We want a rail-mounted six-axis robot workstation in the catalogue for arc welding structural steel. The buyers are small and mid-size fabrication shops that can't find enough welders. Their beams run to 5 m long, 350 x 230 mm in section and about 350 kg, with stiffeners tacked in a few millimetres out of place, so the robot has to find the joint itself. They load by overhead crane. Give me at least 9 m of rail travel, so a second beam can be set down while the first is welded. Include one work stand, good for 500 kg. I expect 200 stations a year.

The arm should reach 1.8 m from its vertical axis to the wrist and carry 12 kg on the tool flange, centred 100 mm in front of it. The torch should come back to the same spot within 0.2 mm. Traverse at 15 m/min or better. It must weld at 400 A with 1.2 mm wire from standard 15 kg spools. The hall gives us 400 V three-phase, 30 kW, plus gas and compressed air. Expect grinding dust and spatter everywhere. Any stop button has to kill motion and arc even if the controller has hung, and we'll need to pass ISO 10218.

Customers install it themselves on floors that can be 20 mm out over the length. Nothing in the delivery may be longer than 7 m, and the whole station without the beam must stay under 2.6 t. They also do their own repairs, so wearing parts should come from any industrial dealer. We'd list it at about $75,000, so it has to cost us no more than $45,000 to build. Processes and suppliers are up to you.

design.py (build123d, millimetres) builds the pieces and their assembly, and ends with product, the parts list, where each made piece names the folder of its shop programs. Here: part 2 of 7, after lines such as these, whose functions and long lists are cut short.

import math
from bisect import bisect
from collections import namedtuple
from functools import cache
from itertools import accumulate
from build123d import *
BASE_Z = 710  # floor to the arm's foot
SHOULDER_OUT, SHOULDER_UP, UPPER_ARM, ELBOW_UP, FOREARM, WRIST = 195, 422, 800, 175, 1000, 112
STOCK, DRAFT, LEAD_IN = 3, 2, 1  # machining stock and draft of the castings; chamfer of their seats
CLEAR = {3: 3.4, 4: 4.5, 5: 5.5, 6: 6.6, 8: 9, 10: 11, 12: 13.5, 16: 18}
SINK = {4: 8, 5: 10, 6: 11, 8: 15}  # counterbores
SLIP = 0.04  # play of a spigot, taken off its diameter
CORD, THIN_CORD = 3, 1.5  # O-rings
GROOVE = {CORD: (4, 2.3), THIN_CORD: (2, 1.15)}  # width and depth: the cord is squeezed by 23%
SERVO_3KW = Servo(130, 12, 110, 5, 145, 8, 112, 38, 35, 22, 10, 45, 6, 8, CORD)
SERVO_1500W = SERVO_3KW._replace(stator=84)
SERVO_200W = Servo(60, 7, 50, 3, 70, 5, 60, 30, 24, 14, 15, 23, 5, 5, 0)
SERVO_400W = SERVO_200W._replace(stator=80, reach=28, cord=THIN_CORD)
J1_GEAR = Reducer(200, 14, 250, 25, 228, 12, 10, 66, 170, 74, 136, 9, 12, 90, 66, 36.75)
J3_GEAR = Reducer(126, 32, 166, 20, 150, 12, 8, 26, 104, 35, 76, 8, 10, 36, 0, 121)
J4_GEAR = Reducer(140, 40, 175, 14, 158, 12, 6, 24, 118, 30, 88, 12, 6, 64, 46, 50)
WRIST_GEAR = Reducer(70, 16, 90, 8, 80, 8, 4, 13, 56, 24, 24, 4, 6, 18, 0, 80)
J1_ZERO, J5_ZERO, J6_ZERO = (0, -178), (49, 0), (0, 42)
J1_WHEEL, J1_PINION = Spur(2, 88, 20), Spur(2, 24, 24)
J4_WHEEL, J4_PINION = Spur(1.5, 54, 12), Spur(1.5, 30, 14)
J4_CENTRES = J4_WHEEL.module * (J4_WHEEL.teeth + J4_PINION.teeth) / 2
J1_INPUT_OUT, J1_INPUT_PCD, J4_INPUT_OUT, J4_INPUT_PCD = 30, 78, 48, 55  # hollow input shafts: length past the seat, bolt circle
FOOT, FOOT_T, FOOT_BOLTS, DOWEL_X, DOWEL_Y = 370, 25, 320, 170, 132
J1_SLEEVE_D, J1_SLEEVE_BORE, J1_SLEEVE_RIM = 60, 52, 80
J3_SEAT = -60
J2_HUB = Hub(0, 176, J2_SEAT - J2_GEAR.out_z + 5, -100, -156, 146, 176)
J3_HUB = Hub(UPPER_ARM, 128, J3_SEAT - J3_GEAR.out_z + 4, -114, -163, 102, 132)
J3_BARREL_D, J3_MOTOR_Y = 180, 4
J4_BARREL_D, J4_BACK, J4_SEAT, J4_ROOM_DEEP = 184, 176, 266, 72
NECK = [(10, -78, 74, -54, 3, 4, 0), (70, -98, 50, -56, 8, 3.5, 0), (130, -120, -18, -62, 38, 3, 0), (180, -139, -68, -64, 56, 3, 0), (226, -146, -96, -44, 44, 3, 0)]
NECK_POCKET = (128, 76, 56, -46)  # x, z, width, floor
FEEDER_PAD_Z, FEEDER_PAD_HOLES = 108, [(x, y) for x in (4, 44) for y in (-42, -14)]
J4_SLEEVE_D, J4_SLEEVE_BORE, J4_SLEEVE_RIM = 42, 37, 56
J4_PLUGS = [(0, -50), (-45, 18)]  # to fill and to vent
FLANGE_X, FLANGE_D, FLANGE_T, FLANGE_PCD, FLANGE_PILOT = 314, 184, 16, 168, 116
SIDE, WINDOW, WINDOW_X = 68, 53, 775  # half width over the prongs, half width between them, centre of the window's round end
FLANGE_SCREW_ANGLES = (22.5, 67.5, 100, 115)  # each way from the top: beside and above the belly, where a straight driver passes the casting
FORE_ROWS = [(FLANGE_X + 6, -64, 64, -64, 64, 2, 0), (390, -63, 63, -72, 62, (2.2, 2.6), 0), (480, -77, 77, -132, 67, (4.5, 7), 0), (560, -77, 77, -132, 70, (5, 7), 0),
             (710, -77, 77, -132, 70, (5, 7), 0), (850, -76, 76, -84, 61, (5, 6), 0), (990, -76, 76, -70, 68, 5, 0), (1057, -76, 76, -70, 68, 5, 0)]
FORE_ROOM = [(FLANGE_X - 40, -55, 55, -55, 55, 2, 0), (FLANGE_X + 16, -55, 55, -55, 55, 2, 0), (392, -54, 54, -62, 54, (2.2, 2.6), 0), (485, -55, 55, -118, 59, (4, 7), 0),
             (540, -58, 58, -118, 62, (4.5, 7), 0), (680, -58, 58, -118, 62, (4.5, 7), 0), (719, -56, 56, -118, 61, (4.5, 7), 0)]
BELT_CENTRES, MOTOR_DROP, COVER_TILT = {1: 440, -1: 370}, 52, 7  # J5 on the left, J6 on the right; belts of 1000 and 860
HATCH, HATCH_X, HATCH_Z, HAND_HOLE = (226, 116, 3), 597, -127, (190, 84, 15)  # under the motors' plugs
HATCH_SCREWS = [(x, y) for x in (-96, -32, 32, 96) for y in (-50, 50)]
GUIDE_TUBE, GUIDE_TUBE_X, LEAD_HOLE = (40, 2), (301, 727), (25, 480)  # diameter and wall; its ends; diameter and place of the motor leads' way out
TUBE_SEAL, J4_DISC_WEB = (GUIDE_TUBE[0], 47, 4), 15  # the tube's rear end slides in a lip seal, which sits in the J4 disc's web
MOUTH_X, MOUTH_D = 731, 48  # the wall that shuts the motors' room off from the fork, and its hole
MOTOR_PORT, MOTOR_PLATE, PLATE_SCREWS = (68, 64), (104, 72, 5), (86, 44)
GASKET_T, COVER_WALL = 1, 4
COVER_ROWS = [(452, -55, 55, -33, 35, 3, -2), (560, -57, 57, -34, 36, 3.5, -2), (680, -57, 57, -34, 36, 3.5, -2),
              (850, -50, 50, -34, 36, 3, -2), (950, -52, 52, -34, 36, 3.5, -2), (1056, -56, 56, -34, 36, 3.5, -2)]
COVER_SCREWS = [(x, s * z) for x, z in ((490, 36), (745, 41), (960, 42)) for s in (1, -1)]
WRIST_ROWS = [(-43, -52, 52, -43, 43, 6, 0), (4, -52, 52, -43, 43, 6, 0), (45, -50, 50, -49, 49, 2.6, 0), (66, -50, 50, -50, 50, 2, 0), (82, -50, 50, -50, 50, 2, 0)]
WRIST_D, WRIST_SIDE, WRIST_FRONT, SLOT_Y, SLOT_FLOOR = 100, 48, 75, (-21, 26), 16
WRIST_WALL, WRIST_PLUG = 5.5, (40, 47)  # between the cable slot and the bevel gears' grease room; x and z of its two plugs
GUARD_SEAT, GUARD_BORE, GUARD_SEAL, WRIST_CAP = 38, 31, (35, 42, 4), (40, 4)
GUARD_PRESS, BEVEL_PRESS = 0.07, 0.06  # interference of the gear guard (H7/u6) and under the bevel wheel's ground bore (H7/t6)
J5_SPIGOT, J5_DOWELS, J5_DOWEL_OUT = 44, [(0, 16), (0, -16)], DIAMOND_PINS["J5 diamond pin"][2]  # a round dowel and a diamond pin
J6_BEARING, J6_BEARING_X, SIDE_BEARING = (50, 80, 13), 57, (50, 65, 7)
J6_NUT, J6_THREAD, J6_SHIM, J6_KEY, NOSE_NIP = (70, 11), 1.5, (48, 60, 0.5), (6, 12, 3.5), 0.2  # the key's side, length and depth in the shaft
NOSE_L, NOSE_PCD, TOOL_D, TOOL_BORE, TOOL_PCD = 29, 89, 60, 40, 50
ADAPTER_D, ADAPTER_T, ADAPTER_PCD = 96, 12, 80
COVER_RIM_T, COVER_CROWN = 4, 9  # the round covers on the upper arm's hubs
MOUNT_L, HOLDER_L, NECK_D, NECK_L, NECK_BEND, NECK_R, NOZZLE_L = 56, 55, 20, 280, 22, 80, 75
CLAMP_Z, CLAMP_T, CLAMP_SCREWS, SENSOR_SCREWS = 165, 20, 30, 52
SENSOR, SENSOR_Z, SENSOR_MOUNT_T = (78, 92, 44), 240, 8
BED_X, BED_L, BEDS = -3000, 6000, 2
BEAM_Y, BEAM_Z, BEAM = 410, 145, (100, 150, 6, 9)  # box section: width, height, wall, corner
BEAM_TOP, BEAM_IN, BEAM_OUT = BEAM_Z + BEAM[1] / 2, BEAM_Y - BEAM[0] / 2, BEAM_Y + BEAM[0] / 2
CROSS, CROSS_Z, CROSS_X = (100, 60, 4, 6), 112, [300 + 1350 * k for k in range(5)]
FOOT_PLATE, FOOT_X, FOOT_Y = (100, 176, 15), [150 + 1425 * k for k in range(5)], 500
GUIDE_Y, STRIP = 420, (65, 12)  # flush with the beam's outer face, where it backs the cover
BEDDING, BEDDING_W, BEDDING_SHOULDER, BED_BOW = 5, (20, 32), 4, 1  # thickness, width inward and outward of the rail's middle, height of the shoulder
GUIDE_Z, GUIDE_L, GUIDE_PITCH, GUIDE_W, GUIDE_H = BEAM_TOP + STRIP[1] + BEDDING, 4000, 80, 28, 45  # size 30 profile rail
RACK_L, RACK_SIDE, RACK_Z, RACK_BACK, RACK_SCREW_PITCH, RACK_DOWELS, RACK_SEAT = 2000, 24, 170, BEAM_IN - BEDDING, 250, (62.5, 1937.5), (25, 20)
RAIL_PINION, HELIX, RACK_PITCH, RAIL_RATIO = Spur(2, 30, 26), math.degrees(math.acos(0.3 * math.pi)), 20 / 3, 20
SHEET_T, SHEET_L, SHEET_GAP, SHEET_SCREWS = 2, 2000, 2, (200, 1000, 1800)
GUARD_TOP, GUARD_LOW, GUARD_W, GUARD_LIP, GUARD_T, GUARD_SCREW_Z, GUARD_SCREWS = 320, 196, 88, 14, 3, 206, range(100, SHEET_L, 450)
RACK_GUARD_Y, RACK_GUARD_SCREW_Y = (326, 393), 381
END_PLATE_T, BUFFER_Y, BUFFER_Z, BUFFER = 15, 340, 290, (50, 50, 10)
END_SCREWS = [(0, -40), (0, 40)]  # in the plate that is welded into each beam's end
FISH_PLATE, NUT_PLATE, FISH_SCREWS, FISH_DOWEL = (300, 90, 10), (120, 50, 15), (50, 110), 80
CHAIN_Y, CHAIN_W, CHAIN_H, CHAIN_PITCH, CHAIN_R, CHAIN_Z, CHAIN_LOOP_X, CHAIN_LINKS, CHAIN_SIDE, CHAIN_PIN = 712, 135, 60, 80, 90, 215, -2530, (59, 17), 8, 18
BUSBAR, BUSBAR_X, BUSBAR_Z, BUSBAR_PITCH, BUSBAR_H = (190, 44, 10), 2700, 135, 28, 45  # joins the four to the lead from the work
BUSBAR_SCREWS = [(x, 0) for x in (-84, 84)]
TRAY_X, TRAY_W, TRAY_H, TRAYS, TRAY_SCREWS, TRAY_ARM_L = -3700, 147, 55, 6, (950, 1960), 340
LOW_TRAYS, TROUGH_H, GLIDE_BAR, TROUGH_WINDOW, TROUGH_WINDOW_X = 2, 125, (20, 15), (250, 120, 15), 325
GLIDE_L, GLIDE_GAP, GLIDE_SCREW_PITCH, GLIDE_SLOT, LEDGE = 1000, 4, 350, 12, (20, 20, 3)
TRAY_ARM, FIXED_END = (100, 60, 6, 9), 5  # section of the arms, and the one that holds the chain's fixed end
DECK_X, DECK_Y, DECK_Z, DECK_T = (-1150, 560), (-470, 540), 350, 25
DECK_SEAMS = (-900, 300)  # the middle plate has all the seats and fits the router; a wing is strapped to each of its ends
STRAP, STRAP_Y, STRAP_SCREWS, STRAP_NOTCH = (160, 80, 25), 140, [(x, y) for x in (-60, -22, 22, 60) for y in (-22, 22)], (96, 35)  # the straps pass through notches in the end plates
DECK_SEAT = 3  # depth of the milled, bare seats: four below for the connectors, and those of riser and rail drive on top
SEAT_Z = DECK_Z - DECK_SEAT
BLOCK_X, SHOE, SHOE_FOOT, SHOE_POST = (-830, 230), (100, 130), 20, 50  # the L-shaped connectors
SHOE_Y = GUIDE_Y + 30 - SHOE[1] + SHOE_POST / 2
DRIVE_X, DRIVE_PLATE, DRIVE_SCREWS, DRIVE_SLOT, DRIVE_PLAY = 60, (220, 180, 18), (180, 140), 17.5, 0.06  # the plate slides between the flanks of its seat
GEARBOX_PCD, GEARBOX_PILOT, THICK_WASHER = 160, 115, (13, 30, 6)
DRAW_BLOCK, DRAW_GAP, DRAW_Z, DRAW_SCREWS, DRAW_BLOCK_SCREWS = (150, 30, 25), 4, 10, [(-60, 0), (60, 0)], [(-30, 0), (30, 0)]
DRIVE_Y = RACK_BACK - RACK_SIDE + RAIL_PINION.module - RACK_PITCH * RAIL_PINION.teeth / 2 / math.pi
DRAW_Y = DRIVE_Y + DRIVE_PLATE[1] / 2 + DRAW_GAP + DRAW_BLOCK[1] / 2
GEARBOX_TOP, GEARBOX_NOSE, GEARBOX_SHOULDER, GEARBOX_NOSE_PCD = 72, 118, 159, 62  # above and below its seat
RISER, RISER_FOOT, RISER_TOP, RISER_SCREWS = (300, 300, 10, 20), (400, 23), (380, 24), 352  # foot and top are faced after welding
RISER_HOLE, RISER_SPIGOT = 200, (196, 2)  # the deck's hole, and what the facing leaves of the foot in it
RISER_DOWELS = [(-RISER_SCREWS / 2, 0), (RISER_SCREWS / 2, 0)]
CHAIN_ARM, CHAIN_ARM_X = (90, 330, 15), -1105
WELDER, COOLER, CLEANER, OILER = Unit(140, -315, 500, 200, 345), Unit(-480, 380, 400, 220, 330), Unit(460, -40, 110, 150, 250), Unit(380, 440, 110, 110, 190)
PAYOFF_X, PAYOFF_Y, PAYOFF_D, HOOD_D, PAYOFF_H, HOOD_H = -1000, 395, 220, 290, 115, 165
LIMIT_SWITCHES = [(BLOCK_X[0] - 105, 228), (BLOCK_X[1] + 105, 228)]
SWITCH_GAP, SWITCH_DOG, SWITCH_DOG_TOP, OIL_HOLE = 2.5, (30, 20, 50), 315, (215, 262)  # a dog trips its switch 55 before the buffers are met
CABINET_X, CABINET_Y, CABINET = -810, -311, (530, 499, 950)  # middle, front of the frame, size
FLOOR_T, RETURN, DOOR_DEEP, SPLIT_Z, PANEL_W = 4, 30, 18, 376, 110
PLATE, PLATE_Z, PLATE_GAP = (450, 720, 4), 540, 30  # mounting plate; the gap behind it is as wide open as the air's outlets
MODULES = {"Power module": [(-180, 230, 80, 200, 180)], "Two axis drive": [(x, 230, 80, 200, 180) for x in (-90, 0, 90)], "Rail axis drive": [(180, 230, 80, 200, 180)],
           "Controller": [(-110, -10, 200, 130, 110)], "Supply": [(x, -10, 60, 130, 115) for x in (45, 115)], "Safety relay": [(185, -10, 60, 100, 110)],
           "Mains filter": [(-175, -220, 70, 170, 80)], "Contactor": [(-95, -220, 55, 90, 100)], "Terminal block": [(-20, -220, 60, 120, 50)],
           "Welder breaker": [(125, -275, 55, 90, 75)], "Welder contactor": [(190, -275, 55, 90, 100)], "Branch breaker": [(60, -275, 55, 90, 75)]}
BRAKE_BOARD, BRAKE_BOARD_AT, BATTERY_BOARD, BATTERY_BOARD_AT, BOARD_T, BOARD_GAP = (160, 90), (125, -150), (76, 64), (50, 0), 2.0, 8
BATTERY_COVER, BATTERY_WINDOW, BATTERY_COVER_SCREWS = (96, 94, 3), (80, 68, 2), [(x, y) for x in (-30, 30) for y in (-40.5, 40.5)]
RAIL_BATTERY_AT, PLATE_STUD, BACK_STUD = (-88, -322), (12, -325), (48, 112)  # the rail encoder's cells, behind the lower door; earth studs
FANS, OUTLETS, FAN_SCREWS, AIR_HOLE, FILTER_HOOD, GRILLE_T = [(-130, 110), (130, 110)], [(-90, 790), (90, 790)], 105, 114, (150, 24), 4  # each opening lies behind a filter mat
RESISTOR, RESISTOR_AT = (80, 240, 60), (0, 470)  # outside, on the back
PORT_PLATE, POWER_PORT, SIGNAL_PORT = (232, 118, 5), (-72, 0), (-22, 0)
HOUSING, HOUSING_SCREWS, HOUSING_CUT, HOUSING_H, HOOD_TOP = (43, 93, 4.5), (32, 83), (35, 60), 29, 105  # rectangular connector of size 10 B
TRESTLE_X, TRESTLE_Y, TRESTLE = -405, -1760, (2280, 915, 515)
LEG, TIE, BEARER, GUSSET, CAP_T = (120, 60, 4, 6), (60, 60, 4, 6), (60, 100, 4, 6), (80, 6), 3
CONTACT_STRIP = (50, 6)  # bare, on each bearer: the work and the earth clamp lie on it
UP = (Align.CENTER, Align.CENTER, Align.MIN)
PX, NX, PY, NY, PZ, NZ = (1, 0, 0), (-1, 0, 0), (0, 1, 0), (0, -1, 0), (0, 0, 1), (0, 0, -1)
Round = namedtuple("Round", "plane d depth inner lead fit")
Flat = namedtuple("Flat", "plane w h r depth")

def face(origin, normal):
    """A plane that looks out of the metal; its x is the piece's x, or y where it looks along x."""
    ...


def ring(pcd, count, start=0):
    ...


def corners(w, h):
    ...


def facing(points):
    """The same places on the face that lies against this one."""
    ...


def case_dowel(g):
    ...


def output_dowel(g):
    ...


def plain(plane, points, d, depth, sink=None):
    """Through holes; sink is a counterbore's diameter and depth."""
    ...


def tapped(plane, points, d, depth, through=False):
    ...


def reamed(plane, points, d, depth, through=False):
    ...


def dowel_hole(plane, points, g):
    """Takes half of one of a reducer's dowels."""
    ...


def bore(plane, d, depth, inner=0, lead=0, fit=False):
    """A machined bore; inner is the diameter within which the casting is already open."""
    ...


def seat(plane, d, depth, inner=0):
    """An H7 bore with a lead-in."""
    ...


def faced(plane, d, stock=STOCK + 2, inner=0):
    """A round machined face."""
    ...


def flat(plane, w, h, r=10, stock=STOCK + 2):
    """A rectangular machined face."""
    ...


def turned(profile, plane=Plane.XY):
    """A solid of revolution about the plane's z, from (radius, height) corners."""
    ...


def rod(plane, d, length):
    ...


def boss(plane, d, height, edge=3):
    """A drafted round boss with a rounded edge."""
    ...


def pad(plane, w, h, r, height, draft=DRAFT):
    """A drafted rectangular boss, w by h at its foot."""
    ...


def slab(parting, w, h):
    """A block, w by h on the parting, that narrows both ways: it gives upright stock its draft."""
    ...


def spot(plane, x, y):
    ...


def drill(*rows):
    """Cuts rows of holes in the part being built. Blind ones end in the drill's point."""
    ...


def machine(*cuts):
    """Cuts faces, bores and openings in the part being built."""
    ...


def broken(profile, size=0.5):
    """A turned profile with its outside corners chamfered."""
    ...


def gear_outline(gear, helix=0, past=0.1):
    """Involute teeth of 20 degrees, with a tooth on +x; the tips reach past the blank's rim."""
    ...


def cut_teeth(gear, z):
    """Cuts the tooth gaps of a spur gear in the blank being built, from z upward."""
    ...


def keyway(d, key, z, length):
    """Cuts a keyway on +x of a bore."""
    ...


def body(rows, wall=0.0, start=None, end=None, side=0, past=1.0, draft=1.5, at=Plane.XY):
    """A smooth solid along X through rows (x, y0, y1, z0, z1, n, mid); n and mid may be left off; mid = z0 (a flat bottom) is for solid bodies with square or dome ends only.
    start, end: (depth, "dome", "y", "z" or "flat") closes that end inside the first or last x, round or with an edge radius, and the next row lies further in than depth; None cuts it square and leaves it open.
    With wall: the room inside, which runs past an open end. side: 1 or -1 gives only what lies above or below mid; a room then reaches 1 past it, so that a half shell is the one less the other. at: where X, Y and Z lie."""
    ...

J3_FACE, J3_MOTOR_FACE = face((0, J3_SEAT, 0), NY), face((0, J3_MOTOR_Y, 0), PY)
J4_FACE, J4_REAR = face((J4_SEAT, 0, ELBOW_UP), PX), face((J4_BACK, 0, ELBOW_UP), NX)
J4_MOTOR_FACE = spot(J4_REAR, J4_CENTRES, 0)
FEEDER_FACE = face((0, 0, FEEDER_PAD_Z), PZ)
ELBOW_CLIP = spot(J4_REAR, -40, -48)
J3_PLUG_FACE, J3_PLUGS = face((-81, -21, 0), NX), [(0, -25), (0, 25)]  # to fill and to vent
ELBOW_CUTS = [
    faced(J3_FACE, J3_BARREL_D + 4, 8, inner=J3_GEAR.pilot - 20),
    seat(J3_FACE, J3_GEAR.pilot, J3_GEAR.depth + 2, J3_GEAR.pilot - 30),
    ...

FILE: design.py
ELBOW_HOLES = [
    tapped(J3_FACE, ring(J3_GEAR.pcd, J3_GEAR.count), J3_GEAR.screw, 18),
    tapped(J3_MOTOR_FACE, ring(SERVO_1500W.pcd, 4, 45), SERVO_1500W.screw, 16),
    tapped(J4_FACE, ring(J4_GEAR.pcd, J4_GEAR.count, 15), J4_GEAR.screw, 14),
    tapped(J4_MOTOR_FACE, ring(SERVO_400W.pcd, 4, 45), SERVO_400W.screw, 11),
    tapped(FEEDER_FACE, FEEDER_PAD_HOLES, 8, 16),
    tapped(ELBOW_CLIP, [(0, 0)], 6, 11),
    tapped(J3_PLUG_FACE, J3_PLUGS, 10, 32, through=True),
    tapped(J4_REAR, J4_PLUGS, 10, J4_SEAT - J4_BACK - J4_ROOM_DEEP, through=True),
    dowel_hole(J3_FACE, case_dowel(J3_GEAR), J3_GEAR),
    dowel_hole(J4_FACE, case_dowel(J4_GEAR), J4_GEAR),
]


@cache
def elbow_outside():
    lean, long = math.tan(math.radians(DRAFT)), J4_SEAT - J4_BACK
    with BuildPart() as casting:
        add(boss(face((0, 0, 0), NY), J3_BARREL_D - 4, STOCK - J3_SEAT))
        add(boss(face((0, 0, 0), PY), J3_BARREL_D - 4 + 2 * (-J3_SEAT - J3_MOTOR_Y) * lean, J3_MOTOR_Y + STOCK))
        add(body(NECK, at=face((0, 0, 0), PY)))
        r = J4_BARREL_D / 2
        barrel = turned([(0, 10), (r, 10), (r, 22 - long), (r - 3, 8 - long), (r - 16, -long - 10), (0, -long - 10)], J4_FACE)
        add(barrel & slab(face((J4_BACK + long / 2, 0, ELBOW_UP), PY), long + 2 * STOCK + 3, 300))
        add(pad(face((J4_BACK + 24, 0, ELBOW_UP), PY), 62, 84, 22, J4_CENTRES + 42))
        add(pad(face((22, 0, FEEDER_PAD_Z - 20), NY), 76, 50, 8, 55))
        add(pad(face((22, 0, FEEDER_PAD_Z - 20), PY), 76, 50, 8, J3_MOTOR_Y))
    return casting.part


@cache
def elbow_cores():
    """The J3 grease room, the J4 gear room and the pocket in the neck, with their prints."""
    deep, r3, r4, through = J3_GEAR.depth + 14, J3_GEAR.pilot / 2, J4_GEAR.pilot / 2, SERVO_1500W.pilot / 2 - STOCK
    grease_room = [(0, 30), (r3 - 2, 30), (r3 - 4, 3 - deep), (r3 - 7, -deep), (through, -deep), (through - 1, -95), (0, -95)]
    gear_room = [(0, 60), (r4 - 3, 60), (r4 - 4, 4 - J4_ROOM_DEEP), (r4 - 8, -J4_ROOM_DEEP), (0, -J4_ROOM_DEEP)]
    x, z, w, floor = NECK_POCKET
    return turned(grease_room, J3_FACE), turned(gear_room, J4_FACE), boss(face((x, floor + 130, z), NY), w, 130, 10)


def make_elbow():
    with BuildPart() as elbow:
        add(elbow_outside())
        add(elbow_cores(), mode=Mode.SUBTRACT)
        machine(*ELBOW_CUTS)
        drill(*ELBOW_HOLES)
    return elbow.part


def side_face(side, x=0, y=SIDE):
    return face((x, side * y, 0), PY if side > 0 else NY)


def motor_face(side):
    return spot(side_face(side, FOREARM), -math.sqrt(BELT_CENTRES[side] ** 2 - MOTOR_DROP ** 2), side * MOTOR_DROP)


def cover_face(side):
    """The belt cover slopes from the wrist's axis down to the motor."""
    return Plane(side_face(side, FOREARM).location * Rot(0, 0, -side * COVER_TILT) * Pos(-FOREARM, 0, 0))


FORE_REAR, FORE_CLIP = face((FLANGE_X, 0, 0), NX), side_face(1, 385, 61.5)
HATCH_FACE, MOUTH_FACE = face((HATCH_X, 0, HATCH_Z), NZ), face((MOUTH_X, 0, 0), PX)
FORE_COLLAR = Round(face((FLANGE_X + FLANGE_T + 6, 0, 0), PX), FLANGE_D + 4, 6, FLANGE_PCD - 22, 0, False)  # under the screw heads
FLANGE_DOWEL = ring(FLANGE_PCD, 1, 90)
FLANGE_SCREWS = [ring(FLANGE_PCD, 1, 90 + side * angle)[0] for angle in FLANGE_SCREW_ANGLES for side in (-1, 1)]
FOREARM_CUTS = [
    faced(FORE_REAR, FLANGE_D + 10, STOCK + 1, inner=90),
    seat(FORE_REAR, FLANGE_PILOT, 5, 80),
    *[cut for side in (1, -1) for cut in (
        flat(spot(side_face(side, 735), 0, side * 30), 690, 200, 25, 10),
        seat(side_face(side, FOREARM), WRIST_GEAR.pilot, SIDE - WINDOW + 1),
        Flat(motor_face(side), *MOTOR_PORT, 6.5, 15))],
    faced(FORE_CLIP, 38, 3),
]
HATCH_SEAT, HATCH_HOLES = flat(HATCH_FACE, HATCH[0] + 130, HATCH[1] + 10, 25, 6), tapped(HATCH_FACE, HATCH_SCREWS, 4, 10)
FOREARM_HOLES = [
    plain(FORE_REAR, facing(FLANGE_SCREWS), CLEAR[8], FLANGE_T),
    *[row for side in (1, -1) for row in (
        tapped(side_face(side, FOREARM), ring(WRIST_GEAR.pcd, WRIST_GEAR.count, 22.5), WRIST_GEAR.screw, 10),
        tapped(motor_face(side), corners(*PLATE_SCREWS), 5, 18, through=True),
        tapped(cover_face(side), COVER_SCREWS, 5, 8.5))],
    tapped(FORE_CLIP, [(0, 0)], 6, 8, through=True),
]
FOREARM_PINS = [reamed(FORE_REAR, facing(FLANGE_DOWEL + case_dowel(J4_GEAR)), 6, FLANGE_T, through=True), reamed(side_face(1, FOREARM), [J5_ZERO], 4, SIDE - WINDOW, through=True)]


@cache
def forearm_outside():
    with BuildPart() as casting:
        add(body(FORE_ROWS, end=(57, "y")))
        for way in (PZ, NZ):
            with BuildSketch(face((WINDOW_X + 200, 0, 0), way)):
                SlotCenterToCenter(400, 2 * WINDOW)
                Rectangle(2 * (WINDOW_X + 200 - MOUTH_X), 3 * WINDOW, mode=Mode.INTERSECT)
            extrude(amount=140, taper=-1, mode=Mode.SUBTRACT)
        add(rod(FORE_REAR.offset(-40), FLANGE_D, 50) & slab(face((FLANGE_X + FLANGE_T / 2, 0, 0), PZ), FLANGE_T + 2 * STOCK + 1, 300))
    return casting.part


@cache
def forearm_core():
    """The motors' room, with prints through the flange, the hand hole and the mouth."""
    with BuildPart() as core:
        add(body(FORE_ROOM, end=(12, "flat")))
        add(pad(HATCH_FACE.offset(-20), *HAND_HOLE, 50, 1.2))
        add(rod(MOUTH_FACE.offset(-25), MOUTH_D, 70))
    return core.part


def make_forearm():
    with BuildPart() as forearm:
        add(forearm_outside())
        add(forearm_core(), mode=Mode.SUBTRACT)
        machine(*FOREARM_CUTS, FORE_COLLAR, HATCH_SEAT)
        drill(*FOREARM_HOLES, *FOREARM_PINS, HATCH_HOLES)
    return forearm.part


COVER_ENDS = dict(start=(70, "dome"), end=(56, "z"), side=1)
COVER_RIM = face((0, 0, 0), NZ)
COVER_BOSS_H = 4
BELT_COVER_CUTS = [flat(spot(COVER_RIM, 754, 0), 630, 130, 25, 4), *[faced(face((x, y, COVER_BOSS_H), PZ), 12, 3) for x, y in COVER_SCREWS]]
BELT_COVER_HOLES = [plain(COVER_RIM, COVER_SCREWS, CLEAR[5], COVER_BOSS_H)]


def screw_bays(width, floor):
    """A drafted bay, open to the side, at each screw of the belt cover."""
    return [pad(face((x, y + math.copysign(12, y), floor), PZ), width, 24 + width, width / 2 - 0.5, 42, -DRAFT) for x, y in COVER_SCREWS]


@cache
def belt_cover_outside():
    with BuildPart() as casting:
        add(body(COVER_ROWS, **COVER_ENDS))
        add(screw_bays(14, COVER_BOSS_H + 2), mode=Mode.SUBTRACT)
    return casting.part


@cache
def belt_cover_core():
    """The room for the belt, less the screws' bosses."""
    with BuildPart() as room:
        add(body(COVER_ROWS, COVER_WALL, **COVER_ENDS))
        add(screw_bays(13 + 2 * COVER_WALL, -6), mode=Mode.SUBTRACT)
    return room.part


@cache
def make_belt_cover():
    with BuildPart() as cover:
        add(belt_cover_outside())
        add(belt_cover_core(), mode=Mode.SUBTRACT)
        machine(*BELT_COVER_CUTS)
        drill(*BELT_COVER_HOLES)
    return cover.part


WRIST_FACE, WRIST_SLOT = face((WRIST_FRONT, 0, 0), PX), face((SLOT_FLOOR, sum(SLOT_Y) / 2, 0), NX)
# The bevel gears' grease room is shut by the gear guard and its seal, the cap, the side bearing's seals, and the nose's O-ring and seal.
GEAR_FLOOR, SIDE_FLOOR = face((SLOT_FLOOR + WRIST_WALL, 0, 0), PX), side_face(-1, y=WRIST_WALL - SLOT_Y[0])
WRIST_PLUG_FACES = [face((WRIST_PLUG[0], 0, way * WRIST_PLUG[1]), (0, 0, way)) for way in (1, -1)]
J5_FACE, SIDE_SEAT = side_face(1, y=SIDE - WRIST_GEAR.out_z), SIDE_BEARING[2] + 0.5  # the side bearing's outer ring floats in its seat
WRIST_CUTS = [
    faced(WRIST_FACE, WRIST_D + 10, STOCK + 2, inner=50),
    seat(WRIST_FACE, J6_BEARING[1], WRIST_FRONT - J6_BEARING_X, 40),
    bore(face((J6_BEARING_X, 0, 0), PX), J6_BEARING[1] - 4, J6_BEARING_X - GEAR_FLOOR.origin.X, GUARD_SEAT - 10),
    seat(GEAR_FLOOR, GUARD_SEAT, WRIST_WALL),
    flat(WRIST_SLOT, SLOT_Y[1] - SLOT_Y[0], 130, stock=60),
    *[faced(side_face(side, y=WRIST_SIDE), 96, 5) for side in (1, -1)],
    seat(side_face(1, y=WRIST_SIDE), J5_SPIGOT, WRIST_SIDE - J5_FACE.origin.Y),
    seat(side_face(-1, y=WRIST_SIDE), SIDE_BEARING[1], SIDE_SEAT),
    bore(side_face(-1, y=WRIST_SIDE - SIDE_SEAT), SIDE_BEARING[1] - 1.5, WRIST_SIDE - SIDE_SEAT + SIDE_FLOOR.origin.Y),
    seat(SIDE_FLOOR, *WRIST_CAP),
    bore(SIDE_FLOOR.offset(-WRIST_CAP[1]), WRIST_CAP[0] - 3, WRIST_WALL - WRIST_CAP[1]),  # the way to the J5 screws
    *[faced(plane, 18, 3) for plane in WRIST_PLUG_FACES],
]
WRIST_HOLES = [
    tapped(WRIST_FACE, ring(NOSE_PCD, 6), 4, 10),
    plain(J5_FACE, ring(WRIST_GEAR.out_pcd, WRIST_GEAR.out_count, 45), CLEAR[WRIST_GEAR.out_screw], J5_FACE.origin.Y - SLOT_Y[1]),
    reamed(J5_FACE, J5_DOWELS, 8, J5_FACE.origin.Y - SLOT_Y[1], through=True),
    reamed(side_face(1, y=WRIST_D / 2), [J5_ZERO], 4, 6),
    *[tapped(plane, [(0, 0)], 10, WRIST_PLUG[1] - J6_BEARING[1] / 2 + 3, through=True) for plane in WRIST_PLUG_FACES],
]


@cache
def wrist_outside():
    with BuildPart() as casting:
        add(body(WRIST_ROWS, start=(43, "y")))
        add(slab(Plane.XY, 2 * (WRIST_FRONT + STOCK), 200), mode=Mode.INTERSECT)
    return casting.part


@cache
def wrist_core():
    with BuildPart() as core:
        add(turned([(0, 0), (30, 0), (34, 4), (34, 100), (0, 100)], GEAR_FLOOR.offset(STOCK)))
        add(rod(face((-80, 0, 0), PX), GUARD_SEAT - 2 * STOCK, 110))
    return core.part


def make_wrist():
    with BuildPart() as wrist:
        add(wrist_outside())
        add(wrist_core(), mode=Mode.SUBTRACT)
        machine(*WRIST_CUTS)
        drill(*WRIST_HOLES)
    return wrist.part


def wheel_profile(gear, pilot, bore_d, recess):
    """A wheel that is screwed on the end of a reducer's hollow input shaft, at z = 0."""
    tip, hub = gear.module * (gear.teeth / 2 + 1), pilot / 2 + 4
    return [(bore_d / 2, 0), (pilot / 2, 0), (pilot / 2, -3), (hub, -3), (hub, 0), (tip, 0), (tip, gear.width), (recess / 2, gear.width), (recess / 2, 7), (bore_d / 2, 7)]


J1_WHEEL_PROFILE, J4_WHEEL_PROFILE = broken(wheel_profile(J1_WHEEL, J1_GEAR.shaft, J1_GEAR.bore, 150)), broken(wheel_profile(J4_WHEEL, J4_GEAR.shaft, J4_GEAR.bore, 65))
J1_WHEEL_HOLES = [plain(Plane.XY.offset(7), ring(J1_INPUT_PCD, 6), CLEAR[5], 7)]
J4_WHEEL_HOLES = [plain(Plane.XY.offset(7), ring(J4_INPUT_PCD, 6), CLEAR[4], 7)]


def make_j1_wheel():
    with BuildPart() as wheel:
        add(turned(J1_WHEEL_PROFILE))
        cut_teeth(J1_WHEEL, 0)
        drill(*J1_WHEEL_HOLES)
    return wheel.part


def make_j4_wheel():
    with BuildPart() as wheel:
        add(turned(J4_WHEEL_PROFILE))
        cut_teeth(J4_WHEEL, 0)
        drill(*J4_WHEEL_HOLES)
    return wheel.part


Pinion = namedtuple("Pinion", "gear tip bore key hub hub_l seat recess taper", defaults=[0])  # z = 0 on the shaft's collar; the end screw's washer bears at seat
J1_DRIVE = Pinion(J1_PINION, 52, SERVO_3KW.shaft, SERVO_3KW.key, 38, 22, 36, 31)
J4_DRIVE = Pinion(J4_PINION, 48, SERVO_400W.shaft, SERVO_400W.key, 28, 12, 20, 22)
RAIL_DRIVE = Pinion(RAIL_PINION, round(RACK_PITCH * RAIL_PINION.teeth / math.pi + 2 * RAIL_PINION.module, 2), 32, 10, 54, 11, 37, 0, 3)  # a stock pinion: the ends of its teeth are tapered, and it has no recess


def pinion_profile(p):
    end = p.hub_l + p.gear.width
    root = p.tip / 2 - 2.5 * p.gear.module
    rim = [(root, p.hub_l), (p.tip / 2, p.hub_l + p.taper), (p.tip / 2, end - p.taper), (root, end)] if p.taper else [(p.tip / 2, p.hub_l), (p.tip / 2, end)]
    recess = [(p.recess / 2, end), (p.recess / 2, p.seat)] if p.recess else []
    return broken([(p.bore / 2, 0), (p.hub / 2, 0), (p.hub / 2, p.hub_l), *rim, *recess, (p.bore / 2, p.seat)])


def spur_pinion(p):
    with BuildPart() as pinion:
        add(turned(pinion_profile(p)))
        cut_teeth(p.gear, p.hub_l)
        keyway(p.bore, p.key, 0, p.seat)
    return pinion.part


def make_j1_pinion():
    return spur_pinion(J1_DRIVE)


def make_j4_pinion():
    return spur_pinion(J4_DRIVE)


def make_rail_pinion():
    p = RAIL_DRIVE
    twist = 360 * math.tan(math.radians(HELIX)) / (RACK_PITCH * p.gear.teeth)  # degrees a millimetre
    outline, middle = gear_outline(p.gear, HELIX).outer_wire(), p.hub_l + p.gear.width / 2
    with BuildPart() as pinion:
        add(Solid.make_loft([Pos(0, 0, middle + z) * Rot(0, 0, twist * z) * outline for z in range(-14, 15, 4)], ruled=True))
        Cylinder(p.hub / 2 + 1, p.hub_l, align=UP)
        add(turned(pinion_profile(p)), mode=Mode.INTERSECT)
        keyway(p.bore, p.key, 0, p.seat)
    return pinion.part

def sleeve_profile(d, bore_d, rim, rim_t, length, cord):
    """The step in its rim takes the O-ring that seals it to the reducer's output."""
    r, (w, deep) = (rim - SLIP) / 2, GROOVE[cord]
    return broken([(bore_d / 2, 0), (r, 0), (r, rim_t - deep), (rim / 2 - w, rim_t - deep), (rim / 2 - w, rim_t), (d / 2, rim_t), (d / 2, length), (bore_d / 2, length)], 0.3)


J1_SLEEVE_L = 160
J1_SLEEVE_PROFILE = sleeve_profile(J1_SLEEVE_D, J1_SLEEVE_BORE, J1_SLEEVE_RIM, 6, J1_SLEEVE_L, CORD)
J4_SLEEVE_PROFILE = sleeve_profile(J4_SLEEVE_D, J4_SLEEVE_BORE, J4_SLEEVE_RIM, 3, 128, THIN_CORD)


def make_j1_sleeve():
    with BuildPart() as sleeve:
        add(turned(J1_SLEEVE_PROFILE))
    return sleeve.part


def make_j4_sleeve():
    with BuildPart() as sleeve:
        add(turned(J4_SLEEVE_PROFILE))
    return sleeve.part


J4_DISC_T = FLANGE_X - J4_SEAT - J4_GEAR.out_z  # z = 0 on the reducer's output
TUBE_SOCKET = (GUIDE_TUBE[0] / 2 + 0.2, GUIDE_TUBE_X[0] - FLANGE_X + J4_DISC_T)  # radius and floor of the guide tube's socket
J4_DISC_PROFILE = broken([(J4_SLEEVE_BORE / 2, 3), (J4_SLEEVE_RIM / 2, 3), (J4_SLEEVE_RIM / 2, 0), (J4_GEAR.out_d / 2, 0), (J4_GEAR.out_d / 2, -4), (FLANGE_D / 2, -4),
                          (FLANGE_D / 2, J4_DISC_T), (FLANGE_PILOT / 2 - 0.05, J4_DISC_T), (FLANGE_PILOT / 2 - 0.05, J4_DISC_T + 4), (52, J4_DISC_T + 4), (52, J4_DISC_WEB),
                          (TUBE_SEAL[1] / 2, J4_DISC_WEB), (TUBE_SEAL[1] / 2, J4_DISC_WEB - TUBE_SEAL[2]), (TUBE_SOCKET[0], J4_DISC_WEB - TUBE_SEAL[2]),
                          TUBE_SOCKET, (J4_SLEEVE_BORE / 2, TUBE_SOCKET[1])])
J4_DISC_HOLES = [plain(Plane.XY.offset(J4_DISC_WEB), ring(J4_GEAR.out_pcd, J4_GEAR.out_count), CLEAR[J4_GEAR.out_screw], J4_DISC_WEB),
                 tapped(Plane.XY.offset(J4_DISC_T), FLANGE_SCREWS, 8, J4_DISC_T + 4, through=True),
                 reamed(Plane.XY.offset(J4_DISC_WEB), output_dowel(J4_GEAR), 6, J4_DISC_WEB, through=True),
                 reamed(Plane.XY.offset(J4_DISC_T), FLANGE_DOWEL + case_dowel(J4_GEAR), 6, J4_DISC_T + 4, through=True)]


def make_j4_disc():
    with BuildPart() as disc:
        add(turned(J4_DISC_PROFILE))
        drill(*J4_DISC_HOLES)
    return disc.part


def hub_cover_profile(hub):
    r = hub.cover / 2
    return broken([(0, 0), (r, 0), (r, COVER_RIM_T), (r - 14, COVER_RIM_T), (r - 24, COVER_CROWN), (0, COVER_CROWN)])


def hub_cover_holes(hub):
    return plain(Plane.XY.offset(COVER_RIM_T), ring(hub.cover - 14, 4, 45), CLEAR[5], COVER_RIM_T)


def hub_cover(hub):
    with BuildPart() as cover:
        add(turned(hub_cover_profile(hub)))
        drill(hub_cover_holes(hub))
    return cover.part


def make_shoulder_cover():
    return hub_cover(J2_HUB)


def make_elbow_cover():
    return hub_cover(J3_HUB)


J6_SEAL = (TOOL_D, 72, 8)
# The nose's spigot clamps the bearing's outer ring, so that its face stays NOSE_NIP off the wrist; the step takes an O-ring.
NOSE_SPIGOT, NOSE_STEP = WRIST_FRONT + NOSE_NIP - J6_BEARING_X - J6_BEARING[2], J6_BEARING[1] / 2 - GROOVE[THIN_CORD][1]
NOSE_PROFILE = broken([(34, -NOSE_SPIGOT), (NOSE_STEP, -NOSE_SPIGOT), (NOSE_STEP, GROOVE[THIN_CORD][0] - NOSE_SPIGOT), ((J6_BEARING[1] - SLIP) / 2, GROOVE[THIN_CORD][0] - NOSE_SPIGOT),
                       ((J6_BEARING[1] - SLIP) / 2, 0), (WRIST_D / 2, 0), (WRIST_D / 2, NOSE_L), (J6_SEAL[1] / 2, NOSE_L), (J6_SEAL[1] / 2, NOSE_L - J6_SEAL[2]), (34, NOSE_L - J6_SEAL[2])], 0.3)
NOSE_HOLES = [plain(Plane.XY.offset(NOSE_L), ring(NOSE_PCD, 6), CLEAR[4], NOSE_L, (SINK[4], 6)), reamed(Plane.XY.offset(NOSE_L), [J6_ZERO], 4, 8)]


def make_wrist_nose():
    with BuildPart() as nose:
        add(turned(NOSE_PROFILE))
        drill(*NOSE_HOLES)
    return nose.part


# From its end, the flange's shaft carries the keyed bevel wheel, the shim that sets the mesh, and the nut that clamps the bearing; z = 0 at the wrist's centre.
BEVEL_SEAT_X, J6_NUT_X, J6_SHOULDER = 26.5, J6_BEARING_X - J6_NUT[1], J6_BEARING_X + J6_BEARING[2]
TOOL_FLANGE_PROFILE = broken([(GUARD_SEAL[1] / 2, BEVEL_SEAT_X), ((J6_SHIM[0] + BEVEL_PRESS) / 2, BEVEL_SEAT_X), ((J6_SHIM[0] + BEVEL_PRESS) / 2, J6_NUT_X), (J6_BEARING[0] / 2 + 0.01, J6_NUT_X),
                              (J6_BEARING[0] / 2 + 0.01, J6_SHOULDER), ((TOOL_D - SLIP) / 2, J6_SHOULDER), ((TOOL_D - SLIP) / 2, WRIST), (TOOL_BORE / 2, WRIST), (TOOL_BORE / 2, J6_SHOULDER),
                              (GUARD_SEAL[0] / 2 + 0.5, J6_SHOULDER), (GUARD_SEAL[0] / 2 + 0.5, BEVEL_SEAT_X + GUARD_SEAL[2]), (GUARD_SEAL[1] / 2, BEVEL_SEAT_X + GUARD_SEAL[2])])
TOOL_DOWEL = ring(TOOL_PCD, 1, 30)
TOOL_KEYWAY = Flat(face((J6_SHIM[0] / 2 + 0.5, 0, J6_NUT_X - 1 - J6_KEY[1] / 2), PX), *J6_KEY[:2], 2.5, J6_KEY[2] + 0.5)
TOOL_FLANGE_HOLES = [tapped(Plane.XY.offset(WRIST), ring(TOOL_PCD, 6), 4, 11), reamed(Plane.XY.offset(WRIST), TOOL_DOWEL, 4, 7)]


def make_tool_flange():
    with BuildPart() as flange:
        add(turned(TOOL_FLANGE_PROFILE))
        machine(TOOL_KEYWAY)
        drill(*TOOL_FLANGE_HOLES)
    return flange.part


ADAPTER_PROFILE = broken([(TOOL_BORE / 2 - 1, 0), (TOOL_D / 2, 0), (TOOL_D / 2, -4), (ADAPTER_D / 2, -4), (ADAPTER_D / 2, ADAPTER_T), (TOOL_BORE / 2 - 1, ADAPTER_T)])
ADAPTER_TOP = Plane.XY.offset(ADAPTER_T)
ADAPTER_HOLES = [plain(ADAPTER_TOP, ring(TOOL_PCD, 6), CLEAR[4], ADAPTER_T, (SINK[4], 5)), reamed(ADAPTER_TOP, TOOL_DOWEL, 4, ADAPTER_T, through=True),
                 tapped(ADAPTER_TOP, ring(ADAPTER_PCD, 4, 45), 5, ADAPTER_T + 4, through=True), reamed(ADAPTER_TOP, [J6_ZERO], 4, ADAPTER_T + 4, through=True)]


def make_torch_adapter():
    with BuildPart() as adapter:
        add(turned(ADAPTER_PROFILE))
        drill(*ADAPTER_HOLES)
    return adapter.part


GEAR_GUARD_PROFILE = broken([(GUARD_BORE / 2, 4), (GUARD_BORE / 2 + 0.6, 1.6), (GUARD_BORE / 2 + 2.2, 0), ((GUARD_SEAT + GUARD_PRESS) / 2, 0), ((GUARD_SEAT + GUARD_PRESS) / 2, WRIST_WALL), (GUARD_SEAT / 2 + 2, WRIST_WALL),
                             (GUARD_SEAT / 2 + 2, WRIST_WALL + 2), (GUARD_SEAL[0] / 2, WRIST_WALL + 2), (GUARD_SEAL[0] / 2, 20), (GUARD_BORE / 2, 20)])


def make_gear_guard():
    """A sleeve with a bell mouth: it leads the torch cable through the bevel gears' grease room, and the flange's inner seal runs on it. z = 0 on the slot's floor."""
    with BuildPart() as guard:
        add(turned(GEAR_GUARD_PROFILE))
    return guard.part


PINION_GUARD_L, OIL_INLET = 92, face((41, 0, 60), PX)


def make_pinion_guard():
    """Surrounds the rail's pinion but for the side of the rack."""
    r = OIL_INLET.origin.X
    with BuildPart() as guard:
        add(turned([(22, 0), (r, 0), (r, PINION_GUARD_L), (r - 3, PINION_GUARD_L), (r - 3, 4), (22, 4)]))
        with Locations((0, -49, 17)):
            Box(3 * r, 60, PINION_GUARD_L, align=UP, mode=Mode.SUBTRACT)
        drill(plain(Plane.XY.offset(4), ring(GEARBOX_NOSE_PCD, 4, 45), CLEAR[5], 4), plain(OIL_INLET, [(0, 0)], 4.2, 4))
    return guard.part


# ================================================================ Milled pieces
CLAMP_BACK, CAP_BACK = face((21, 0, CLAMP_T / 2), PX), face((-16, 0, CLAMP_T / 2), NX)
SENSOR_CLAMP_HOLES = [tapped(CLAMP_BACK, [(CLAMP_SCREWS / 2, 0), (-CLAMP_SCREWS / 2, 0)], 5, 20, through=True),
                      plain(CLAMP_BACK, [(SENSOR_SCREWS / 2, 0), (-SENSOR_SCREWS / 2, 0)], CLEAR[5], 20)]
CLAMP_CAP_HOLES = [plain(CAP_BACK, [(CLAMP_SCREWS / 2, 0), (-CLAMP_SCREWS / 2, 0)], CLEAR[5], 15)]


def clamp_half(x0, x1, w, holes):
    with BuildPart() as half:
        with BuildSketch():
            with Locations(((x0 + x1) / 2, 0)):
                Rectangle(x1 - x0, w)
            Circle(NECK_D / 2, mode=Mode.SUBTRACT)
        extrude(amount=CLAMP_T)
        drill(*holes)
    return half.part


def make_sensor_clamp():
    return clamp_half(1, CLAMP_BACK.origin.X, SENSOR_SCREWS + 14, SENSOR_CLAMP_HOLES)


def make_clamp_cap():
    return clamp_half(CAP_BACK.origin.X, -1, CLAMP_SCREWS + 12, CLAMP_CAP_HOLES)


SHOE_H, SHOE_IN = DECK_Z - DECK_T + DECK_SEAT - GUIDE_Z - GUIDE_H, 30 - SHOE[1]  # origin on the guide block's top, +y outward
SHOE_STEP = Flat(face((0, SHOE_IN + SHOE_POST + 50, SHOE_H), PZ), SHOE[0] + 60, 100, 10, SHOE_H - SHOE_FOOT)
SHOE_HOLES = [plain(Plane.XY.offset(SHOE_FOOT), corners(40, 40), CLEAR[8], SHOE_FOOT, (SINK[8], 9)),
              tapped(Plane.XY.offset(SHOE_H), [(x, SHOE_IN + SHOE_POST / 2) for x in (-30, 30)], 12, 27)]


def make_connector():
    """Reaches from a guide block round the cover's lip to the deck."""
    with BuildPart() as shoe:
        with Locations((0, SHOE_IN + SHOE[1] / 2, 0)):
            Box(*SHOE, SHOE_H, align=UP)
        machine(SHOE_STEP)
        drill(*SHOE_HOLES)
    return shoe.part


# ================================================================ Sawn pieces
def length_of(section, plane, length, *holes):
    """A length of box section (width, height, wall, corner) or of bar (width, height), from the plane."""
    with BuildPart() as piece:
        with BuildSketch(plane):
            if len(section) == 2:
                Rectangle(*section)
            else:
                w, h, wall, r = section
                RectangleRounded(w, h, r)
                RectangleRounded(w - 2 * wall, h - 2 * wall, r - wall, mode=Mode.SUBTRACT)
        extrude(amount=length)
        if holes:
            drill(*holes)
    return piece.part


def along_bed(pitch, offsets):
    return [pitch * k + x for k in range(BED_L // pitch) for x in offsets]


def beam_holes(side):
    outer, up = face((0, side * BEAM[0] / 2, 0), PY if side > 0 else NY), -side
    fish = [x for offset in FISH_SCREWS for x in (offset, BED_L - offset)]
    return [tapped(outer, [(x, up * (GUARD_SCREW_Z - BEAM_Z)) for x in along_bed(SHEET_L, GUARD_SCREWS)], 6, BEAM[2], through=True),
            plain(outer, [(x, 0) for x in fish], CLEAR[12], BEAM[2]), reamed(outer, [(FISH_DOWEL, 0), (BED_L - FISH_DOWEL, 0)], 10, BEAM[2], through=True)]


FRONT_BEAM_HOLES = beam_holes(-1)
BACK_BEAM_HOLES = [*beam_holes(1), tapped(Plane.XY.offset(BEAM[1] / 2), [(x, RACK_GUARD_SCREW_Y - BEAM_Y) for x in along_bed(SHEET_L, SHEET_SCREWS)], 6, BEAM[2], through=True),
                   tapped(face((BUSBAR_X - BED_X, BEAM[0] / 2, BUSBAR_Z - BEAM_Z), PY), BUSBAR_SCREWS, 6, BEAM[2], through=True)]
STRIP_GUIDE = GUIDE_Y - BEAM_OUT + STRIP[0] / 2  # the rail's place on the strip
GUIDE_SCREWS = [(x, 0) for x in along_bed(GUIDE_PITCH, [GUIDE_PITCH / 2])]
STRIP_HOLES = [tapped(face((0, STRIP_GUIDE, STRIP[1] / 2), PZ), GUIDE_SCREWS, 8, STRIP[1], through=True)]
RACK_SCREW_Y = 9  # from the rack's back
RACK_SCREWS, RACK_PINS = ([(x, -RACK_SCREW_Y) for x in xs] for xs in (along_bed(RACK_SCREW_PITCH, [RACK_SCREW_PITCH / 2]), along_bed(RACK_L, RACK_DOWELS)))
RACK_SEAT_TOP = face((0, RACK_SEAT[0] / 2 - BEDDING, RACK_SEAT[1] / 2), PZ)
RACK_SEAT_HOLES = [tapped(RACK_SEAT_TOP, RACK_SCREWS, 6, RACK_SEAT[1], through=True), reamed(RACK_SEAT_TOP, RACK_PINS, 6, RACK_SEAT[1], through=True)]
GLIDE_BAR_HOLES = [tapped(face((0, GLIDE_BAR[0] / 2, 0), PY), [(k * GLIDE_SCREW_PITCH, 0) for k in (-1, 0, 1)], 6, GLIDE_BAR[0], through=True)]
TRAY_ARM_HOLES = [tapped(Plane.XY.offset(TRAY_ARM[1] / 2), [(0, CHAIN_Y - BEAM_OUT + y) for y in (-25, 25)], 6, TRAY_ARM[2], through=True)]
ALONG_Y = Plane((0, 0, 0), x_dir=PX, z_dir=PY)
RISER_L = BASE_Z - SEAT_Z - RISER_FOOT[1] - RISER_TOP[1]
LEG_L, TIE_L, BEARER_L = TRESTLE[2] - LEG[0] - CAP_T, (TRESTLE[0] - 3 * LEG[0]) / 2, TRESTLE[1] - 2 * LEG[1]


def make_front_beam():
    return length_of(BEAM, Plane.YZ, BED_L, *FRONT_BEAM_HOLES)


def make_back_beam():
    return length_of(BEAM, Plane.YZ, BED_L, *BACK_BEAM_HOLES)


def make_cross_member():
    return length_of(CROSS, ALONG_Y, 2 * BEAM_IN)


def make_tray_arm():
    return length_of(TRAY_ARM, ALONG_Y, TRAY_ARM_L, *TRAY_ARM_HOLES)


def make_switch_dog():
    return length_of(SWITCH_DOG[:2], Plane.YZ, SWITCH_DOG[2])


def make_guide_strip():
    return length_of(STRIP, Plane.YZ, BED_L, *STRIP_HOLES)


def make_rack_seat():
    return length_of(RACK_SEAT, Plane.YZ, BED_L, *RACK_SEAT_HOLES)


def make_glide_bar():
    return length_of(GLIDE_BAR, Plane.YZ.offset((GLIDE_GAP - GLIDE_L) / 2), GLIDE_L - GLIDE_GAP, *GLIDE_BAR_HOLES)


def make_glide_ledge():
    """An angle with its corner on the x axis."""
    w, h, t = LEDGE
    with BuildPart() as ledge:
        with BuildSketch(Plane.YZ.offset(SHEET_GAP / 2)):
            Polygon((0, 0), (w, 0), (w, t), (t, t), (t, h), (0, h), align=None)
        extrude(amount=SHEET_L - SHEET_GAP)
    return ledge.part


GUIDE_TUBE_HOLE = plain(face((LEAD_HOLE[1], 0, -GUIDE_TUBE[0] / 2), NZ), [(0, 0)], LEAD_HOLE[0], 8)


def make_guide_tube():
    """Carries the J4 sleeve's bore on to the fork, so that the torch cable is pushed straight through."""
    (d, wall), (x0, x1) = GUIDE_TUBE, GUIDE_TUBE_X
    with BuildPart() as guide:
        with BuildSketch(Plane.YZ.offset(x0)):
            Circle(d / 2)
            Circle(d / 2 - wall, mode=Mode.SUBTRACT)
        extrude(amount=x1 - x0)
        drill(GUIDE_TUBE_HOLE)
    return guide.part


DRAW_BLOCK_HOLES = [plain(Plane.XY.offset(DRAW_BLOCK[2]), DRAW_BLOCK_SCREWS, CLEAR[12], DRAW_BLOCK[2]), plain(face((0, DRAW_BLOCK[1] / 2, DRAW_Z), PY), DRAW_SCREWS, CLEAR[8], DRAW_BLOCK[1])]


def make_draw_block():
    """Its two screws draw the pinion into mesh, and take the force that parts the teeth."""
    length, w, h = DRAW_BLOCK
    return length_of((w, h), face((-length / 2, 0, h / 2), PX), length, *DRAW_BLOCK_HOLES)


def make_riser_tube():
    return length_of(RISER, Plane.XY, RISER_L)


def make_trestle_leg():
    return length_of(LEG, Plane.XY, LEG_L)


def make_trestle_beam():
    return length_of((LEG[1], LEG[0], *LEG[2:]), Plane.YZ, TRESTLE[0] - 2 * CAP_T)


def make_trestle_tie():
    return length_of(TIE, Plane.YZ, TIE_L)


def make_trestle_bearer():
    return length_of(BEARER, ALONG_Y, BEARER_L)


def make_contact_strip():
    return length_of(CONTACT_STRIP, ALONG_Y, BEARER_L)


# ================================================================ Plates: cut by laser on z = 0; their tapped and reamed holes are drilled in a jig
def plate(w, h, t, r=0, centre=(0, 0), cut=(), slots=(), holes=(), windows=()):
    """cut: (diameter, points); slots: (length, width, angle, points); windows: (width, height, corner, points)."""
    with BuildPart() as piece:
        with BuildSketch():
            with Locations(centre):
                RectangleRounded(w, h, r) if r else Rectangle(w, h)
            for d, points in cut:
                with Locations(*points):
                    Circle(d / 2, mode=Mode.SUBTRACT)
            for length, width, angle, points in slots:
                with Locations(*points):
                    SlotOverall(length, width, rotation=angle, mode=Mode.SUBTRACT)
            for *size, points in windows:
                with Locations(*points):
                    RectangleRounded(*size, mode=Mode.SUBTRACT)
        extrude(amount=t)
        if holes:
            drill(*holes)
    return piece.part


def threads_in(t, d, points):
    return tapped(Plane.XY.offset(t), points, d, t, through=True)


def shifted(points, x, y):
    return [(x + u, y + v) for u, v in points]


def unit_feet(unit):
    return corners(unit.w + 20, unit.d - 40)


CABINET_FEET = corners(CABINET[0] - 110, CABINET[1] - 110)
SHOE_SCREWS = [(x + u, side * SHOE_Y) for x in BLOCK_X for side in (-1, 1) for u in (-30, 30)]
STRAPS = [(x, y) for x in DECK_SEAMS for y in (-STRAP_Y, STRAP_Y)]
CHAIN_ARM_SCREWS, PAYOFF_SCREWS = [(x, DECK_Y[1] - 30) for x in (-22, 22)], ring(PAYOFF_D - 50, 3, 90)
DECK_HOLES = [
    plain(Plane.XY.offset(DECK_T), SHOE_SCREWS, CLEAR[12], DECK_T),
    threads_in(DECK_T - DECK_SEAT, 16, corners(RISER_SCREWS, RISER_SCREWS)),
    threads_in(DECK_T - DECK_SEAT, 12, shifted(corners(*DRIVE_SCREWS), DRIVE_X, DRIVE_Y) + shifted(DRAW_BLOCK_SCREWS, DRIVE_X, DRAW_Y)),
    threads_in(DECK_T, 8, shifted(CABINET_FEET, CABINET_X, CABINET_Y + CABINET[1] / 2) + shifted(PAYOFF_SCREWS, PAYOFF_X, PAYOFF_Y)
               + [p for unit in (WELDER, COOLER, CLEANER, OILER) for p in shifted(unit_feet(unit), unit.x, unit.y)]),
    plain(Plane.XY.offset(DECK_T), LIMIT_SWITCHES, 12.5, DECK_T),
    reamed(Plane.XY.offset(DECK_T - DECK_SEAT), RISER_DOWELS, 12, DECK_T - DECK_SEAT, through=True),
    threads_in(DECK_T, 10, shifted(CHAIN_ARM_SCREWS, CHAIN_ARM_X, 0)),
    threads_in(DECK_T, 12, [p for x, y in STRAPS for p in shifted(STRAP_SCREWS, x, y)]),
]
STRAP_HOLES = plain(face((0, 0, 0), NZ), STRAP_SCREWS, CLEAR[12], STRAP[2])
REAR_WING, FRONT_WING = (DECK_X[0], DECK_SEAMS[0]), (DECK_SEAMS[1], DECK_X[1])
SHOE_SEATS = [Flat(face((x, side * SHOE_Y, 0), NZ), SHOE[0] + 10, SHOE_POST + 10, 8, DECK_SEAT) for x in BLOCK_X for side in (-1, 1)]
RISER_SEAT = Flat(face((0, 0, DECK_T), PZ), RISER_FOOT[0] + 6, RISER_FOOT[0] + 6, 12, DECK_SEAT)
DRIVE_SEAT = Flat(face((DRIVE_X, DRIVE_Y + 13, DECK_T), PZ), DRIVE_PLATE[0], DRIVE_PLATE[1] + 70, 8, DECK_SEAT)
FOOT_PLATE_HOLES = [threads_in(FOOT_PLATE[2], 20, [(0, FOOT_Y)])]
NUT_PLATE_HOLES = [threads_in(NUT_PLATE[2], 12, [(x - FISH_DOWEL, 0) for x in FISH_SCREWS]), reamed(Plane.XY.offset(NUT_PLATE[2]), [(0, 0)], 10, NUT_PLATE[2], through=True)]
FISH_PLATE_HOLES = [reamed(Plane.XY.offset(FISH_PLATE[2]), [(-FISH_DOWEL, 0), (FISH_DOWEL, 0)], 10, FISH_PLATE[2], through=True)]
BEAM_END_HOLES = [threads_in(END_PLATE_T, 12, END_SCREWS)]
END_PLATE_SCREWS = [p for y in (-BEAM_Y, BEAM_Y) for p in shifted(END_SCREWS, y, BEAM_Z)]
END_PLATE_HOLES = [threads_in(END_PLATE_T, BUFFER[2], [(y, BUFFER_Z) for y in (-BUFFER_Y, BUFFER_Y)])]
GEARBOX_SCREWS, GEARBOX_SEAT = ring(GEARBOX_PCD, 8, 22.5), seat(Plane.XY.offset(DRIVE_PLATE[2]), GEARBOX_PILOT, DRIVE_PLATE[2], GEARBOX_PILOT - 10)
DRIVE_PLATE_HOLES = [threads_in(DRIVE_PLATE[2], 8, GEARBOX_SCREWS), tapped(face((0, DRIVE_PLATE[1] / 2, DRAW_Z), PY), DRAW_SCREWS, 8, 22)]
SENSOR_MOUNT_HOLES = [threads_in(SENSOR_MOUNT_T, 5, shifted(ring(SENSOR_SCREWS, 2), 0, CLAMP_Z + CLAMP_T / 2 - SENSOR_Z))]
RISER_FOOT_HOLES = [plain(Plane.XY.offset(RISER_FOOT[1]), corners(RISER_SCREWS, RISER_SCREWS), CLEAR[16], RISER_FOOT[1]), reamed(Plane.XY.offset(RISER_FOOT[1]), RISER_DOWELS, 12, RISER_FOOT[1], through=True)]
RISER_TOP_HOLES = [threads_in(RISER_TOP[1], 16, corners(FOOT_BOLTS, FOOT_BOLTS)), reamed(Plane.XY.offset(RISER_TOP[1]), [(DOWEL_X, DOWEL_Y), (DOWEL_X, -DOWEL_Y)], 12, 16)]
RISER_TOP_FACE = faced(Plane.XY.offset(RISER_TOP[1]), 540, 1, RISER[0] - 10)  # all that the arm's foot stands on
RISER_DRAINS = plain(RISER_TOP_FACE.plane, ring(240, 4, 45), 7, RISER_TOP[1] + 1)
CHAIN_ARM_HOLES = [plain(Plane.XY.offset(CHAIN_ARM[2]), CHAIN_ARM_SCREWS, CLEAR[10], CHAIN_ARM[2]), threads_in(CHAIN_ARM[2], 6, [(5, CHAIN_Y + y) for y in (-25, 25)])]
MOTOR_PLATE_HOLES = [threads_in(MOTOR_PLATE[2], SERVO_200W.screw, ring(SERVO_200W.pcd, 4, 45))]
SOCKET_SCREWS, POWER_SOCKET_SCREWS = shifted(corners(34, 34), *SIGNAL_PORT), shifted(corners(*HOUSING_SCREWS), *POWER_PORT)


def board_screws(size):
    return corners(size[0] - 10, size[1] - 10)


PORT_PLATE_HOLES = [threads_in(PORT_PLATE[2], 4, SOCKET_SCREWS + POWER_SOCKET_SCREWS + shifted(BATTERY_COVER_SCREWS, *BATTERY_BOARD_AT))]
BATTERY_COVER_HOLES = [threads_in(BATTERY_COVER[2], 3, board_screws(BATTERY_BOARD))]
MODULE_SCREWS = [(x, y + s * (h / 2 + 8)) for rows in MODULES.values() for x, y, w, h, d in rows for s in (-1, 1)]
PLATE_POSTS = corners(PLATE[0] - 170, PLATE[1] - 24)
MOUNTING_PLATE_HOLES = [threads_in(PLATE[2], 4, MODULE_SCREWS), threads_in(PLATE[2], 3, shifted(board_screws(BRAKE_BOARD), *BRAKE_BOARD_AT) + shifted(board_screws(BATTERY_BOARD), *RAIL_BATTERY_AT))]
BACK_SCREWS_Z = (60, 475, 890)
BACK_SCREWS = [(s * (CABINET[0] - RETURN - 6) / 2, z) for s in (-1, 1) for z in BACK_SCREWS_Z]
FAN_HOLES, OUTLET_HOLES = ([p for x, z in places for p in shifted(corners(FAN_SCREWS, FAN_SCREWS), x, z)] for places in (FANS, OUTLETS))
RESISTOR_TABS = [(0, s * (RESISTOR[1] / 2 + 8)) for s in (-1, 1)]
BACK_NUTS = OUTLET_HOLES + shifted(RESISTOR_TABS, *RESISTOR_AT)


def deck_holes(start, end):
    """The rows of holes in one of the deck's three plates."""
    rows = [row._replace(points=[(x, y) for x, y in row.points if start < x < end]) for row in DECK_HOLES]
    return [row for row in rows if row.points]


def deck_blank():
    (x0, x1), (y0, y1) = DECK_SEAMS, DECK_Y
    return plate(x1 - x0, y1 - y0, DECK_T, 0, ((x0 + x1) / 2, (y0 + y1) / 2), [(140, [(DRIVE_X, DRIVE_Y)]), (RISER_HOLE, [(0, 0)]), (30, [OIL_HOLE])])


def make_deck():
    with BuildPart() as deck:
        add(deck_blank())
        machine(*SHOE_SEATS, RISER_SEAT, DRIVE_SEAT)
        drill(*deck_holes(*DECK_SEAMS))
    return deck.part


def deck_wing(start, end):
    (x0, x1), (y0, y1) = DECK_X, DECK_Y
    with BuildPart() as wing:
        with BuildSketch():
            with Locations(((x0 + x1) / 2, (y0 + y1) / 2)):
                RectangleRounded(x1 - x0, y1 - y0, 30)
            with Locations(((start + end) / 2, (y0 + y1) / 2)):
                Rectangle(end - start, y1 - y0, mode=Mode.INTERSECT)
        extrude(amount=DECK_T)
        drill(*deck_holes(start, end))
    return wing.part


def make_rear_wing():
    return deck_wing(*REAR_WING)


def make_front_wing():
    return deck_wing(*FRONT_WING)


def make_deck_strap():
    length, w, t = STRAP
    return length_of((w, t), face((-length / 2, 0, t / 2), PX), length, STRAP_HOLES)


def make_foot_plate():
    return plate(*FOOT_PLATE, 10, (0, BEAM_IN + FOOT_PLATE[1] / 2), holes=FOOT_PLATE_HOLES)
